**Kick-off: servo drive card for the wafer edge exposure unit**

Our wafer edge exposure unit needs a servo drive card: a circuit card that keeps the exposure head over the rim of a turning wafer. One optical fibre takes light from the card to the head. A second brings back the light that the rim has not covered. The card reads it and drives the head's motor.

**Task**
- Hold the edge of the exposed band within 0.2 mm, unattended.
- Tell the host when the head is on the edge, at home or at fault.
- The motor is a 24 V brushed type of 60 ohm. It must never see more than 0.7 A, driving or braking.

**Bay**
- 24 V supply; clean, still air at 10 to 40 °C; no fan.
- Four M3 standoffs on 113 x 75 mm. Their frame can shift within the space.
- Space for everything fixed to the card: 175 x 100 mm, with 15 mm off one face of the board and 5 mm off the other.
- Cables and fibres reach the two short sides only.
- Plastics rated UL 94 V-0.

**Connections, all existing**
- Crimp housings at 2.5 mm pitch: 12 ways for the host, 6 for the motor, 3 for power. The last two are KK type, with a locking ramp and ribs.
- Two fibre plugs of our own pattern: ferrule 2.5 mm in diameter and 10.8 mm long, ahead of a collar 5.25 mm wide (5.2 to 5.3) and 5.7 mm long, with 0.5 mm bevels on its front corners. They go in with under 20 N, stay in under a 10 N tug and come out by hand.
- A wrongly seated cable must neither start the motor nor harm the card.

**Business**
- 300 cards a year, at up to €120 each in parts and labour, with €6,000 for all tooling.
- We are a small electronics assembler. Boards are loaded by hand; we have no placing machine.

**Design reasoning**

**What the bay and the wafer ask**

The card measures microamps of photocurrent and switches a motor, on one board, in still air. Three cases size it:

- Heat: a stalled motor in 40 °C air.
- Force: a fibre plug being pushed in or pulled out, which must not load soldered leads.
- Space: 15 mm on one face of the board and 5 mm on the other.

**Decisions**

1. **Leaded parts, loaded from one face.** Surface-mount parts would make a smaller board, but we have no placing machine and the bay has room. The board is FR4, 140 x 90 x 1.6 mm, with two copper layers. Nearly everything sits on the 15 mm face and is soldered in one wave pass. Clipped leads stand out 1.2 mm on the other face.

2. **Light at one end, power at the other.** All connectors on one short side would need 2 x 19.4 mm for the fibre receptacles and 30 + 15 + 7.5 mm for the headers, 91.3 mm in all. Even a 100 mm board would leave under 9 mm for every gap and both ends. The motor's pulses would also run beside the photodiode. So the fibres and the host header share one end, and motor and power take the other. The bridge transistors then stand at least 99 mm from the photodiode's leads.

3. **Chopped light.** With a steady emitter, stray light would add to the signal and shift the band. The emitter is chopped, at about 16 kHz, and the return is sampled in step with it, so steady light drops out. Trimmers set the gains.

4. **A switched bridge without heatsinks.** A linear drive would lose up to 24² / (4 x 60) = 2.4 W in one transistor. At about 100 K/W in free air that is 240 K of rise. Switching brings the loss to an estimated 0.7 W at stall: 70 K of rise, so about 110 °C inside at 40 °C air. Two BD679 Darlingtons and two IRFU110 MOSFETs make the bridge. The Darlingtons stand upright and are the tallest parts, at 2.2 + 10.8 = 13.0 mm.

5. **The regulator lies flat.** An L7812 makes 12 V for the amplifiers and logic. Its package is 15.9 mm long, so upright it would break the 15 mm limit. It lies on a silicone pad under an M3 screw. Its estimated 0.7 W at about 60 K/W gives 42 K of rise, again without a heatsink.

6. **Screw heads on the shallow face.** The M3x10 head, with its washers, stands 0.5 + 1 + 2.4 = 3.9 mm off the board. The nuts and thread ends then fall on the 15 mm face, where the longest thread reaches 10 - 0.5 - 1 - 1.6 = 6.9 mm.

7. **A turned sleeve inside a moulded receptacle.** Ferrule and optical can must share one axis. A moulded bore needs draft: at 0.5° a side over 10.5 mm it opens by 0.18 mm, while the ferrule should have 0.05 mm of play. So a brass sleeve holds the ferrule in a 2.55 mm bore and the can in a 4.75 mm seat. The plastic around it positions the sleeve, and stops and latches the plug. The ferrule stops 0.2 mm from the can's lens.

8. **Two barbed arms hold the plug.** Each arm is 1.1 mm thick, with its barb crest 5.9 mm from the nose. The largest collar, 5.3 mm, spreads each arm by (5.3 - 4.5) / 2 = 0.4 mm. Root strain is 1.5 x 1.1 x 0.4 / 5.9² = 1.9%, against a usual guide for polycarbonate of about 4% for one short bend and 2.4% for repeated ones. The sum leaves out the notch effect of the root fillet: the peak there must be worked out for the chosen V-0 grade, and repeated plugging tested, before release. The 0.4 mm root fillets fit inside the collar's bevels. As a beam with a mean thickness of 1.05 mm and a modulus of 2,300 MPa, each arm pushes back with about 7 N. With friction of 0.2, the 24° lead-in then needs about 10 N and the 55° back about 32 N.

9. **The screws carry the plug, not the solder.** A 32 N pull acts 6 mm above the board. It tips the receptacle about its front edge, 3.3 mm from the screws: 32 x 6 / 3.3 = 58 N, or 29 N a screw. An M2 screw at 0.06 N m clamps with about 0.06 / (0.2 x 0.002) = 150 N. A 5 mm washer under the nut spreads that over 15.8 mm² of plastic, at 9.5 MPa.

10. **Headers that refuse a wrong plug, where the harness allows it.** The motor and power headers have a lock wall. The plug's ribs straddle it and its post holes sit off centre, so a plug that is turned over or set one post aside strikes the wall. The host's housing has no such ribs, and its header is bare.

**Making it at 300 a year**

- **Board:** drilled, plated, etched, masked and routed. Header holes are 1.1 mm, to pass the 0.91 mm diagonal of a 0.64 mm post.
- **Receptacle:** 600 a year, injection moulded in V-0 polycarbonate. Both channels use the same piece, so one single-cavity mould serves. The mould opens at right angles to the board, which forms the barbs without slides; only the bore needs a side core. The shape gives draft and a pocket that cores out the body.
- **Sleeve:** 600 a year, turned from C360 brass bar and tumbled. The outside is turned while the bar is solid; ferrule bore and can seat are then cut in one chucking.
- **Bought:** headers, semiconductors, small components, pad, screws, nuts and washers, all catalogue items.

**Assembly: optics after the wash**

1. Insert the small parts, headers and bridge transistors; wave-solder and wash.
2. Slide each sleeve into its receptacle from behind and each can into its sleeve, all dry. Glue from behind and form the leads.
3. Set both receptacles on the board, then the pad and the regulator.
4. Fit screws with plain and spring washers from the solder side. Put a washer on each plastic ear and tighten the nuts.
5. Hand-solder the cans and the regulator, now that nothing can shift and strain their leads.
6. Hand-solder the regulator's two ceramic capacitors on the solder side. Three of their four leads end on the pads of its pins. They lie flat and stand 3.0 mm high.
7. Test, set the trimmers, lock them with paint and bag the card.

**Check against the brief**

| Target | Verdict |
|---|---|
| Band edge within 0.2 mm | To be tested in the unit |
| Edge, home and fault signals | To be tested on the rig |
| Motor under 0.7 A | Missed so far: 24 V across 60 ohm gives at most 0.4 A driving, but reversing at full speed could come near 0.8 A. Before release, a 22 ohm power resistor must go in series with the motor, for 48 / (60 + 22) = 0.59 A, which leaves room for a high supply and a low winding resistance; it takes just over a quarter of the stall torque and gives off 1.9 W at stall. To be tested with it |
| Standoffs | Met: 3.2 mm holes on 113 x 75 mm |
| 175 x 100 mm | Met: 156 x 90 mm over latch arms and header posts |
| 15 mm and 5 mm off the faces | Met by the parts modelled: 13.0 and 3.9 mm. The small parts and the series resistor must be chosen to fit as well |
| Connections on the short sides | Met |
| Crimp housings | Met: 12, 6 and 3 posts at 2.5 mm |
| Plug forces | To be tested; about 10 N in and 32 N out |
| Wrongly seated cable | Met for the motor and power plugs on their own headers. Plugs pushed onto another's header are to be tested: the lock wall does not stop a motor plug on the power header, and the bare host header stops neither plug. Missed as a mechanical guard for the host: its plug can go in turned over. The pin order is meant to leave the drive off then; that, and a plug set one post aside, are to be tested. Before release, the host lines must be protected against 24 V on any post |
| 10 to 40 °C, no fan | To be tested |
| UL 94 V-0 | Met by material for receptacle and board; to be confirmed for bought parts |
| €120 a card | Not costed; served by one wave pass, no heatsinks and catalogue parts |
| €6,000 tooling | Not costed; served by one single-cavity mould |

The model still lacks the small parts (amplifiers, logic, trimmers and the like) and their holes, the motor's series resistor and the protection of the host lines.

**Trade-offs accepted:** the two capacitors cost hand soldering on every card. The gain must be trimmed again after a fibre is changed. Nothing is sealed, which suits this bay only.

design.py (build123d, millimetres) builds the pieces and their assembly, and ends with product, the parts list, where each made piece names the folder of its shop programs. Its other words: joins: how the copies of a body hold; order: each copy with the way it comes from, and how far; show: about six seconds of the product at work; stands: false if it is held, hung or bolted down; mounted: what a wall, door or bench holds; part_of: the larger machine; limbs: a latch, tab or flap that bends as part of its piece; yearly: how many are made in a year; spec: the ratings, loads, sizes and flows of such a product.

FILE: design.py
"""Wafer tracking servo drive card, lying with its solder side up."""
from math import atan, degrees, radians, tan

from build123d import *


# Board: x and y run from the corner beside the emitter
BOARD_L, BOARD_W, BOARD_T = 140, 90, 1.6
GRID = 1.27
MOUNT_D = 3.2  # M3 clearance, for the host's standoffs
MOUNTS = [(x, y) for x in (18.7, 131.7) for y in (7, 82)]
LEAD_HOLE, POST_HOLE = 0.8, 1.1
LEAD_OUT = 1.2  # clipped leads stand out so far on the solder side

# Fibre receptacle: x as on the board, heights from the component side
EMITTER_Y, RECEIVER_Y = 12.2, 35.3
AXIS_H = 6
FOOT_X, FOOT_W, FOOT_T, FOOT_R = 3.5, 19.4, 2.5, 2
WALL_X, BACK_X, WALL_H = 9.5, 11.5, 10.5
BODY_W, BODY_H = 8.4, 10  # leaves room on each ear for a thin-walled nut driver, 5.8 across
NOSE_X, NOSE_W, NOSE_H = -5, 7.5, 5.5
TIP_X, ARM_T = -12, 1.1
BARB, BARB_LEAD, BARB_LAND, ROOT_R = 0.4, 0.9, 0.2, 0.4
BARB_BACK = 55  # degrees: it holds the plug, which a firm pull still frees
SCREW_X, SCREW_PITCH, M2_HOLE = 6.4, 14.4, 2.2
SEAT_PLAY = 0.1  # round the sleeve, which goes in dry and is glued from behind
POCKET_L, POCKET_W, POCKET_H = 4.5, 5.4, 2  # cores out the body from below
PROP_L = 0.5  # step under the nose, drafted toward the board
DRAFT = 1

# Fibre plug, the maker's own pattern: the barbs press its collar onto the nose, which is its stop
FERRULE_D, COLLAR_W, COLLAR_L = 2.5, 5.25, 5.7
LENS_GAP = 0.2  # from the ferrule's end

# Sleeve: holds ferrule and can on one axis, and is grounded by the can
SLEEVE_D, BARREL_D, FLOOR_T, EDGE_BREAK = 3.3, 5.6, 1, 0.1
BORE_D, MOUTH_D, MOUTH_IN = 2.55, 2.8, 0.2
SEAT_D, SEAT_L = 4.75, 4.5  # the can goes in dry; glue fills the groove left under its rim

#: TO-18 cans with a small lens
CAN_D, CAN_L, CAN_R, RIM_D, RIM_T = 4.7, 5, 0.3, 5.4, 0.4
LENS_D, LENS_H = 1.8, 0.5
CAN_LEAD_D, CAN_LEAD_R = 0.45, 1.27
CAN_PIN_X = 13.5
EMITTER_PINS, RECEIVER_PINS = (-1.27, 1.27), (-2.2, 0, 2.2)

# Angled headers: 0.64 mm square posts at 2.5 mm
POST, POST_PITCH, POST_H, POST_L = 0.64, 2.5, 3.2, 8
HEADER_FRONT, HEADER_BACK, HEADER_H = 2.8, 1.2, 5
HEADER_IN = 4
HOST_HEADER = (HEADER_IN, 68.1, 12)  # x, y, posts
MOTOR_HEADER = (BOARD_L - HEADER_IN, 67.5, 6)
POWER_HEADER = (BOARD_L - HEADER_IN, 25.6, 3)
# Lock wall of the motor and power headers, as on the KK series: its bead catches behind the plug's ramp, and the plug's
# two ribs straddle it. The posts enter 1.8 from the plug's ramp side and 3 from its back, so a plug that is turned over
# or set a post aside strikes the wall
LOCK_L, LOCK_T, LOCK_BEAD, RIB_ROOM = 7.5, 0.8, 0.5, 0.8

# Regulator: TO-220F, lying on its pad, measured from its screw
REG_X, REG_Y, M3_HOLE = 120.2, 6 * GRID, 3.2
REG_W, REG_T, REG_L, TAB_T, TAB_HALF = 10, 4.6, 15.9, 2.6, 3.3
LEG_W, LEG_T, LEG_PITCH, REG_REACH = 0.8, 0.5, 2 * GRID, 19.5
PAD_L, PAD_W, PAD_END = 19, 12.7, 6.2
PAD_FREE, PAD_T = 0.38, 0.32  # as sold, and squeezed by the screw

# Motor bridge: two upright TO-126 Darlingtons, the tallest parts, and two I-PAK MOSFETs
DARLINGTONS = [(i * GRID, 38 * GRID) for i in (102, 90)]
MOSFETS = [(i * GRID, j * GRID) for i, j in ((98, 15), (96, 38))]
BRIDGE_PITCH, STAND_OFF = 2.29, 2.2
TRANSISTOR_W, TRANSISTOR_T, TRANSISTOR_L, TRANSISTOR_HOLE_H = 7.6, 2.6, 10.8, 9.2
MOSFET_W, MOSFET_T, MOSFET_L, MOSFET_TAB_W, MOSFET_TAB_L = 6.6, 2.3, 6.1, 5.3, 1

# Blue capacitors on the solder side: place, turn, and where the leads are soldered
CAP_L, CAP_W, CAP_T, CAP_LEAD_D, CAP_LEAD_GAP = 3, 3.6, 2.2, 0.45, 2.2
CAP_H = 1.9
LAP = 0.9  # a lap joint lies so far beside the lead that it shares a pad with
REG_PINS = [(REG_X - REG_REACH, REG_Y + LEG_PITCH * k) for k in (-1, 0, 1)]  # in, ground, out
GROUND_JOINT = (75 * GRID, 4 * GRID)
INPUT_CAP = ((104.2, 4.9), 180, [(REG_PINS[1][0] + LAP, REG_PINS[1][1]), (REG_PINS[0][0] + LAP, REG_PINS[0][1])])
OUTPUT_CAP = ((93.7, 10.8), -35, [(GROUND_JOINT[0], GROUND_JOINT[1] + LAP), (REG_PINS[2][0] - LAP, REG_PINS[2][1])])

# Fasteners: the M2 screws take 0.06 N m; a washer under each nut spreads that to under 10 MPa on the plastic ear
M2_SCREW, M3_SCREW = (2, 8, 4, 1.6), (3, 10, 5.6, 2.4)  # thread, length, head, head height
M2_NUT, M3_NUT = (2, 4, 1.6), (3, 5.5, 2.4)  # thread, across flats, height
M2_WASHER, M3_WASHER = (2.2, 5, 0.3), (3.2, 6, 0.5)  # bore, outside, thickness
M2_SPRING, M3_SPRING = (2.1, 4.4, 0.5), (3.1, 5.6, 1)  # pressed flat; they lock the screws

FACE_Z = STAND_OFF + TRANSISTOR_L  # component side
SOLDER_Z = FACE_Z + BOARD_T
LEAD_END = -BOARD_T - LEAD_OUT
NOSE_Z = AXIS_H - NOSE_H / 2
CAN_X = BACK_X - CAN_L
ARM_ROOT_X = NOSE_X - ARM_T / 2
ARM_SPREAD = degrees(atan(BARB / (ARM_ROOT_X - TIP_X - BARB_LEAD - BARB_LAND)))  # lets a plug pass the barbs
SLEEVE_X = NOSE_X + MOUTH_IN
SLEEVE_L = CAN_X + SEAT_L - SLEEVE_X
TUBE_L = CAN_X - FLOOR_T - SLEEVE_X
FERRULE_L = CAN_X - LENS_H - LENS_GAP - NOSE_X
SCREWS = [(SCREW_X, y + s * SCREW_PITCH / 2) for y in (EMITTER_Y, RECEIVER_Y) for s in (-1, 1)]
EMITTER_HOLES = [(CAN_PIN_X, EMITTER_Y + y) for y in EMITTER_PINS]
RECEIVER_HOLES = [(CAN_PIN_X, RECEIVER_Y + y) for y in RECEIVER_PINS]
BRIDGE_PINS = [[(x, y + BRIDGE_PITCH * k) for k in (-1, 0, 1)] for x, y in DARLINGTONS + MOSFETS]
UP = (Align.CENTER, Align.CENTER, Align.MIN)
ALONG_X = (Align.MIN, Align.CENTER, Align.MIN)


def posts(x, y, count):
    return [(x, y + (k - (count - 1) / 2) * POST_PITCH) for k in range(count)]


def make_board():
    """Component side up; turned over, its -y becomes the product's y."""
    holes = [(MOUNT_D, MOUNTS), (M2_HOLE, SCREWS), (M3_HOLE, [(REG_X, REG_Y)]),
             (LEAD_HOLE, EMITTER_HOLES + RECEIVER_HOLES),
             (POST_HOLE, posts(*HOST_HEADER) + posts(*MOTOR_HEADER) + posts(*POWER_HEADER) + REG_PINS),
             *[(POST_HOLE, pins) for pins in BRIDGE_PINS]]
    with BuildPart() as board:
        with BuildSketch():
            Rectangle(BOARD_L, BOARD_W, align=(Align.MIN, Align.MAX))
            for d, places in holes:
                with Locations([(x, -y) for x, y in places]):
                    Circle(d / 2, mode=Mode.SUBTRACT)
        extrude(amount=BOARD_T)
    return board.part


def bore_outline():
    """Half section (x, radius) of the sleeve's seat, drafted toward the back."""
    slope, shoulder = tan(radians(DRAFT / 2)), CAN_X - FLOOR_T
    tube, barrel = (SLEEVE_D + SEAT_PLAY) / 2, (BARREL_D + SEAT_PLAY) / 2
    return [(NOSE_X, tube), (shoulder, tube + slope * (shoulder - NOSE_X)),
            (shoulder, barrel), (BACK_X, barrel + slope * (BACK_X - shoulder))]


def make_receptacle():
    inner, crest, back = NOSE_W / 2 - ARM_T, TIP_X + BARB_LEAD, BARB / tan(radians(BARB_BACK))
    with BuildPart() as receptacle:
        # Foot, back wall and body
        with BuildSketch() as foot:
            with Locations((FOOT_X, 0)):
                Rectangle(BACK_X - FOOT_X, FOOT_W, align=ALONG_X[:2])
            fillet(foot.vertices().group_by(Axis.X)[0], FOOT_R)
        extrude(amount=FOOT_T, taper=DRAFT)
        for x, width, height in ((WALL_X, FOOT_W, WALL_H), (FOOT_X, BODY_W, BODY_H)):
            with BuildSketch():
                with Locations((x, 0)):
                    Rectangle(BACK_X - x, width, align=ALONG_X[:2])
            extrude(amount=height, taper=DRAFT)
        wall_roots = receptacle.edges().filter_by(Axis.Y).filter_by_position(Axis.X, WALL_X, WALL_X + ROOT_R)
        fillet(wall_roots.filter_by_position(Axis.Z, FOOT_T - ROOT_R, BODY_H + ROOT_R), ROOT_R)
        # Nose with its two barbed arms
        with BuildSketch(Plane.XY.offset(NOSE_Z)) as nose:
            Polygon((SCREW_X, 0), (SCREW_X, NOSE_W / 2), (TIP_X, NOSE_W / 2), (TIP_X, inner),
                    (crest, inner - BARB), (crest + BARB_LAND, inner - BARB), (crest + BARB_LAND + back, inner),
                    (NOSE_X, inner), (NOSE_X, 0), align=None)
            mirror(about=Plane.XZ)
            fillet(nose.vertices().filter_by(lambda v: abs(v.X - NOSE_X) < ROOT_R and abs(v.Y) > ROOT_R), ROOT_R)
        extrude(amount=NOSE_H, taper=DRAFT / 2)
        with BuildSketch(Plane.XY.offset(NOSE_Z)):
            with Locations((FOOT_X, 0)):
                Rectangle(2 * PROP_L, NOSE_W)
        extrude(amount=-NOSE_Z, taper=DRAFT)
        # Bore, pocket and screw holes
        with BuildSketch(Plane.XY.offset(AXIS_H)):
            Polygon((NOSE_X, 0), *bore_outline(), (BACK_X, 0), align=None)
        revolve(axis=Axis((0, 0, AXIS_H), (1, 0, 0)), mode=Mode.SUBTRACT)
        with BuildSketch():
            with Locations(((FOOT_X + BACK_X) / 2, 0)):
                Rectangle(POCKET_L, POCKET_W)
        extrude(amount=POCKET_H, taper=DRAFT, mode=Mode.SUBTRACT)
        with Locations((SCREW_X, 0)), GridLocations(0, SCREW_PITCH, 1, 2):
            Cylinder(M2_HOLE / 2, FOOT_T, align=UP, mode=Mode.SUBTRACT)
    return receptacle.part


def make_sleeve():
    """Along z, its mouth at z = 0."""
    floor = SEAT_L - SLEEVE_L
    with BuildPart() as sleeve:
        with BuildSketch(Plane.XZ):
            Polygon((MOUTH_D / 2, 0), (SLEEVE_D / 2 - EDGE_BREAK, 0), (SLEEVE_D / 2, -EDGE_BREAK), (SLEEVE_D / 2, -TUBE_L),
                    (BARREL_D / 2, -TUBE_L), (BARREL_D / 2, -SLEEVE_L), (SEAT_D / 2 + EDGE_BREAK, -SLEEVE_L),
                    (SEAT_D / 2, EDGE_BREAK - SLEEVE_L), (SEAT_D / 2, floor), (BORE_D / 2, floor),
                    (BORE_D / 2, (BORE_D - MOUTH_D) / 2), align=None)
        revolve(axis=Axis.Z)
    return sleeve.part


def lead(points, d):
    """A round wire bent through the points."""
    with BuildPart() as wire:
        with BuildLine():
            path = Polyline(points)
        with BuildSketch(Plane(points[0], z_dir=Vector(points[1]) - Vector(points[0]))):
            Circle(d / 2)
        sweep(path=path, transition=Transition.ROUND)
    return wire.part


def make_can(pins):
    """TO-18 can as it lies in the receptacle, its leads bent down through the board."""
    lens_r = (LENS_D ** 2 / 4 + LENS_H ** 2) / (2 * LENS_H)
    with BuildPart() as can:
        with BuildSketch(Plane.YZ.offset(CAN_X)):
            with Locations((0, AXIS_H)):
                Circle(CAN_D / 2)
        extrude(amount=CAN_L)
        fillet(can.edges().sort_by(Axis.X)[0], CAN_R)
        with Locations(Location((BACK_X, 0, AXIS_H), (0, 90, 0))):
            Cylinder(RIM_D / 2, RIM_T, align=UP)
        with Locations(Location((CAN_X - LENS_H + lens_r, 0, AXIS_H), (0, 90, 0))):
            Sphere(lens_r)
        for y in pins:
            root = (max(-CAN_LEAD_R, min(y, CAN_LEAD_R)), AXIS_H if y else AXIS_H - CAN_LEAD_R)
            add(lead([(BACK_X, *root), (CAN_PIN_X, *root), (CAN_PIN_X, y, AXIS_H / 2), (CAN_PIN_X, y, LEAD_END)], CAN_LEAD_D))
    return can.part


def make_emitter():
    return make_can(EMITTER_PINS)


def make_photodiode():
    return make_can(RECEIVER_PINS)


def make_header(count, lock=False):
    with BuildPart() as header:
        with Locations((-HEADER_FRONT, 0)):
            Box(HEADER_FRONT + HEADER_BACK, count * POST_PITCH, HEADER_H, align=ALONG_X)
        chamfer(header.edges().filter_by(Axis.Y).group_by(Axis.Z)[-1], POST)
        if lock:
            under = HEADER_H + LOCK_BEAD
            with BuildSketch(Plane.XZ):
                Polygon((0, POST_H), (0, under + LOCK_T), (-LOCK_L, under + LOCK_T), (-LOCK_L, under),
                        (LOCK_BEAD - LOCK_L, HEADER_H), (2 * LOCK_BEAD - LOCK_L, under), (-HEADER_FRONT, under),
                        (-HEADER_FRONT, POST_H), align=None)
            extrude(amount=count * POST_PITCH / 2 - RIB_ROOM, both=True)
        with GridLocations(0, POST_PITCH, 1, count):
            with Locations((0, 0, LEAD_END)):
                Box(POST, POST, POST_H - LEAD_END, align=UP)
            with Locations((-POST_L / 2, 0, POST_H)):
                Box(POST_L, POST, POST)
    return header.part


def make_regulator():
    with BuildPart() as regulator:
        with BuildSketch(Plane.XZ):
            Polygon((TAB_HALF, 0), (TAB_HALF, TAB_T), (-TAB_HALF, TAB_T), (-TAB_HALF, REG_T),
                    (TAB_HALF - REG_L, REG_T), (TAB_HALF - REG_L, 0), align=None)
        extrude(amount=REG_W / 2, both=True)
        Hole(M3_HOLE / 2)
        with GridLocations(0, LEG_PITCH, 1, 3), Locations((-REG_REACH - LEG_T / 2, 0, TAB_T)):
            Box(REG_REACH / 2, LEG_W, LEG_T, align=ALONG_X)
            Box(LEG_T, LEG_W, TAB_T + PAD_T - LEAD_END, align=(Align.MIN, Align.CENTER, Align.MAX))
    return regulator.part


def bridge_legs():
    with BuildPart() as legs:
        with GridLocations(0, BRIDGE_PITCH, 1, 3), Locations((0, 0, LEAD_END)):
            Box(LEG_T, LEG_W, STAND_OFF - LEAD_END, align=UP)
    return legs.part


def make_power_transistor():
    with BuildPart() as transistor:
        with BuildSketch(Plane.YZ):
            with Locations((0, STAND_OFF + TRANSISTOR_L / 2)):
                Rectangle(TRANSISTOR_W, TRANSISTOR_L)
            with Locations((0, TRANSISTOR_HOLE_H)):
                Circle(M3_HOLE / 2, mode=Mode.SUBTRACT)
        extrude(amount=TRANSISTOR_T / 2, both=True)
        add(bridge_legs())
    return transistor.part


def make_power_mosfet():
    with BuildPart() as mosfet:
        with Locations((0, 0, STAND_OFF)):
            Box(MOSFET_T, MOSFET_W, MOSFET_L, align=UP)
        with Locations((-MOSFET_T / 2, 0, STAND_OFF + MOSFET_L)):
            Box(LEG_T, MOSFET_TAB_W, MOSFET_TAB_L, align=ALONG_X)
        add(bridge_legs())
    return mosfet.part


def make_insulating_pad():
    with BuildPart() as pad:
        with Locations((PAD_END - PAD_L, 0)):
            Box(PAD_L, PAD_W, PAD_FREE, align=ALONG_X)
        Hole(M3_HOLE / 2)
    return pad.part


def make_capacitor(at, turn, joints):
    """Dipped ceramic capacitor about its own middle, its leads dressed down onto the joints."""
    place = Location((0, 0, CAP_H), (0, 0, turn))
    with BuildPart() as capacitor:
        with Locations(place):
            Box(CAP_L, CAP_W, CAP_T)
        fillet(capacitor.edges(), 0.4 * CAP_T)
        for side, (x, y) in zip((-1, 1), joints):
            root, knee = [(place * Pos(reach, side * CAP_LEAD_GAP / 2)).position for reach in (0, 0.65 * CAP_L)]
            end = Vector(x - at[0], y - at[1], 0)
            add(lead([root, knee, end + (0, 0, LEAD_OUT), end], CAP_LEAD_D))
    return capacitor.part


def make_screw(d, length, head_d, head_h):
    """ISO 7045 pan head with its cross recess."""
    with BuildPart() as screw:
        Cylinder(head_d / 2, head_h, align=UP)
        fillet(screw.edges().sort_by(Axis.Z)[-1], 0.55 * head_h)
        Cylinder(d / 2, length, align=(Align.CENTER, Align.CENTER, Align.MAX))
        for plane in (Plane.XZ, Plane.YZ):
            with BuildSketch(plane):
                with Locations((0, head_h)):
                    Trapezoid(0.55 * head_d, 0.6 * head_h, 55, rotation=180, align=(Align.CENTER, Align.MIN))
            extrude(amount=d / 8, both=True, mode=Mode.SUBTRACT)
    return screw.part


def make_nut(d, flats, height):
    with BuildPart() as nut:
        with BuildSketch():
            RegularPolygon(flats / 2, 6, major_radius=False)
            Circle(d / 2, mode=Mode.SUBTRACT)
        extrude(amount=height)
    return nut.part


def make_washer(bore, outside, thickness, split=False):
    with BuildPart() as washer:
        Cylinder(outside / 2, thickness, align=UP)
        Hole(bore / 2)
        if split:
            Box(outside, thickness / 4, thickness, align=ALONG_X, mode=Mode.SUBTRACT)
    return washer.part


def below(x, y, height=0, turn=0):
    """A place on the component side."""
    return Location((x, y, FACE_Z - height), (180, 0, turn))


def above(x, y, height=0):
    """A place on the solder side."""
    return Location((x, y, SOLDER_Z + height))


if __name__ == "__main__":
    receptacle, sleeve = make_receptacle(), make_sleeve()
    transistor, mosfet = make_power_transistor(), make_power_mosfet()
    washer, spring_washer = make_washer(*M2_WASHER), make_washer(*M2_SPRING, split=True)
    screw, nut = make_screw(*M2_SCREW), make_nut(*M2_NUT)
    assembly = Compound(children=[
        below(0, 0, -BOARD_T) * make_board(),  # Board-1
        *[below(0, y) * receptacle for y in (EMITTER_Y, RECEIVER_Y)],  # Receptacle
        *[below(SLEEVE_X, y, AXIS_H) * Rot(0, -90, 0) * sleeve for y in (EMITTER_Y, RECEIVER_Y)],  # Sleeve
        below(0, EMITTER_Y) * make_emitter(),  # Emitter-1
        below(0, RECEIVER_Y) * make_photodiode(),
        *[place * washer for place in [above(*at) for at in SCREWS] + [below(*at, FOOT_T) for at in SCREWS]],  # Washer M2
        *[above(*at, M2_WASHER[2]) * spring_washer for at in SCREWS],  # Spring washer M2
        *[above(*at, M2_WASHER[2] + M2_SPRING[2]) * screw for at in SCREWS],  # Screw M2
        *[below(*at, FOOT_T + M2_WASHER[2]) * nut for at in SCREWS],  # Nut M2
        below(*HOST_HEADER[:2]) * make_header(HOST_HEADER[2]),  # Host header-1
        below(*MOTOR_HEADER[:2], turn=180) * make_header(MOTOR_HEADER[2], lock=True),  # Motor header-1
        below(*POWER_HEADER[:2], turn=180) * make_header(POWER_HEADER[2], lock=True),  # Power header-1
        *[below(*at) * transistor for at in DARLINGTONS],  # Power transistor
        *[below(*at) * mosfet for at in MOSFETS],  # Power MOSFET
        below(REG_X, REG_Y) * make_insulating_pad(),  # Insulating pad-1
        below(REG_X, REG_Y, PAD_T) * make_regulator(),  # Regulator-1
        above(REG_X, REG_Y) * make_washer(*M3_WASHER),  # Washer M3-1
        above(REG_X, REG_Y, M3_WASHER[2]) * make_washer(*M3_SPRING, split=True),  # Spring washer M3-1
        above(REG_X, REG_Y, M3_WASHER[2] + M3_SPRING[2]) * make_screw(*M3_SCREW),  # Screw M3-1
        below(REG_X, REG_Y, PAD_T + TAB_T, 30) * make_nut(*M3_NUT),  # Nut M3-1
        above(*INPUT_CAP[0]) * make_capacitor(*INPUT_CAP),  # Input capacitor-1
        above(*OUTPUT_CAP[0]) * make_capacitor(*OUTPUT_CAP),  # Output capacitor-1
    ])


def step(names, way, travel=15):
    return {"put": names, "from": way, "travel": travel}


def four(name, first=1):
    return [f"{name}-{first + k}" for k in range(4)]


TOP, BOTTOM = [0, 0, 1], [0, 0, -1]
HEADERS = ["Host header-1", "Motor header-1", "Power header-1"]
BRIDGE = ["Power transistor-1", "Power transistor-2", "Power MOSFET-1", "Power MOSFET-2"]
CAPACITORS = ["Input capacitor-1", "Output capacitor-1"]
OPTICS = [("Receptacle-1", "Sleeve-1", "Emitter-1"), ("Receptacle-2", "Sleeve-2", "Photodiode-1")]
LATCHES = {f"latch {k} {name}": (f"Receptacle-{k}", y, side)
           for k, y in enumerate((EMITTER_Y, RECEIVER_Y), 1) for name, side in (("far", -1), ("near", 1))}

product = {
    "name": "Wafer tracking servo drive card",
    "yearly": 300,
    "part_of": "wafer edge exposure unit",
    "stands": False,
    "mounted": ["Board-1"],
    "pieces": {
        "Board": {"folder": "board", "material": "FR4", "finish": "green"},
        "Receptacle": {"folder": "receptacle", "material": "PC V0", "finish": "black plastic"},
        "Sleeve": {"folder": "sleeve", "material": "brass C360", "finish": "brass"},
        "Emitter": {"bought": "red LED 660 nm 50 mA for 1 mm fibre, TO-18 with lens, cathode to case", "finish": "nickel", "material": "nickel alloy Kovar", "grams": 0.4},
        "Photodiode": {"bought": "silicon PIN photodiode, TO-18 with lens, 3 leads", "finish": "nickel", "material": "nickel alloy Kovar", "grams": 0.4},
        "Host header": {"bought": "angled pin header 1x12, 2.5 mm pitch, 3 A", "finish": "#e6dcc3 plastic", "grams": 1.5},
        "Motor header": {"bought": "angled pin header 1x6, 2.5 mm pitch, 3 A, polarised, with friction lock", "finish": "#e6dcc3 plastic", "grams": 0.8},
        "Power header": {"bought": "angled pin header 1x3, 2.5 mm pitch, 3 A, polarised, with friction lock", "finish": "#e6dcc3 plastic", "grams": 0.4},
        "Regulator": {"bought": "voltage regulator L7812, 12 V, TO-220F", "finish": "black plastic", "grams": 2},
        "Power transistor": {"bought": "NPN Darlington transistor BD679, 80 V 4 A, TO-126", "finish": "black plastic", "grams": 0.7},
        "Power MOSFET": {"bought": "N-channel MOSFET IRFU110, 100 V 4.3 A, I-PAK", "finish": "black plastic", "grams": 0.4},
        "Insulating pad": {"bought": "TO-220 insulating pad 19 x 12.7 x 0.38, glass-reinforced", "finish": "#e8e2dc rubber", "material": "silicone", "grams": 0.1},
        "Input capacitor": {"bought": "dipped ceramic capacitor 330 nF 50 V, radial", "finish": "#2878c0 plastic", "grams": 0.15},
        "Output capacitor": {"bought": "dipped ceramic capacitor 100 nF 50 V, radial", "finish": "#2878c0 plastic", "grams": 0.15},
        "Screw M2": {"bought": "ISO7045 M2x8", "finish": "nickel"},
        "Spring washer M2": {"bought": "spring lock washer M2, DIN 127 B, 2.1 x 4.4 x 0.5", "finish": "nickel", "material": "spring steel"},
        "Washer M2": {"bought": "ISO7089 M2", "finish": "nickel"},
        "Nut M2": {"bought": "ISO4032 M2", "finish": "nickel"},
        "Screw M3": {"bought": "ISO7045 M3x10", "finish": "nickel"},
        "Spring washer M3": {"bought": "spring lock washer M3, DIN 7980, square section, 3.1 x 5.6 x 1", "finish": "nickel", "material": "spring steel"},
        "Washer M3": {"bought": "small washer M3, ISO 7092, 3.2 x 6 x 0.5", "finish": "nickel", "material": "mild steel S235"},
        "Nut M3": {"bought": "ISO4032 M3", "finish": "nickel"},
    },
    "joins": [[part, guide, "glue"] for housing, guide, can in OPTICS for part in (housing, can)]
    + [[part, "Board-1", "solder"] for part in HEADERS + CAPACITORS + BRIDGE + ["Regulator-1", "Emitter-1", "Photodiode-1"]],
    "limbs": [{"name": name, "of": housing, "range": [0, ARM_SPREAD],
               "box": [[TIP_X - 1, min(0, side * NOSE_W), 0], [ARM_ROOT_X, max(0, side * NOSE_W), WALL_H]],
               "at": [ARM_ROOT_X, y - side * (NOSE_W - ARM_T) / 2, FACE_Z - AXIS_H], "axis": [0, 0, side]}
              for name, (housing, y, side) in LATCHES.items()],
    "show": [{"move": {name: ARM_SPREAD for name in LATCHES}, "seconds": 1.5},
             {"move": {name: 0 for name in LATCHES}, "seconds": 0.5},
             {"light": True, "seconds": 4}],
    "spec": {
        "size": [156, BOARD_W, 18.5], "grams": 75, "volts": 24, "watts": 12, "range_c": [10, 40],
        "mates": [["Board-1", "four M3 standoffs, 113 x 75"],
                  *[[guide, f"fibre ferrule {FERRULE_D} x {FERRULE_L:.1f}"] for _, guide, _ in OPTICS],
                  *[[housing, f"fibre plug collar {COLLAR_W} x {COLLAR_L}"] for housing, *_ in OPTICS],
                  [HEADERS[0], "crimp housing, 2.5 pitch"],
                  *[[name, "KK crimp housing with ramp and ribs, 2.5 pitch"] for name in HEADERS[1:]]],
    },
    # Headers and transistors go over the solder wave with the small parts. Cans and regulator are soldered by hand
    # once their screws are tight, not as they are put in
    "order": [
        {"put": ["Board-1"]},
        step(HEADERS + BRIDGE, BOTTOM),
        *[{"group": can, "steps": [{"put": [housing]}, step([guide], [1, 0, 0], 20), step([can], [1, 0, 0])]}
          for housing, guide, can in OPTICS],
        *[step(["@" + can], BOTTOM) for *_, can in OPTICS],
        step(["Insulating pad-1"], BOTTOM),
        step(["Regulator-1"], BOTTOM),
        *[step(four(f"{name} M2") + [f"{name} M3-1"], TOP) for name in ("Washer", "Spring washer", "Screw")],
        step(four("Washer M2", first=5), BOTTOM),
        step(four("Nut M2") + ["Nut M3-1"], BOTTOM),
        step(CAPACITORS, TOP),
    ],
}
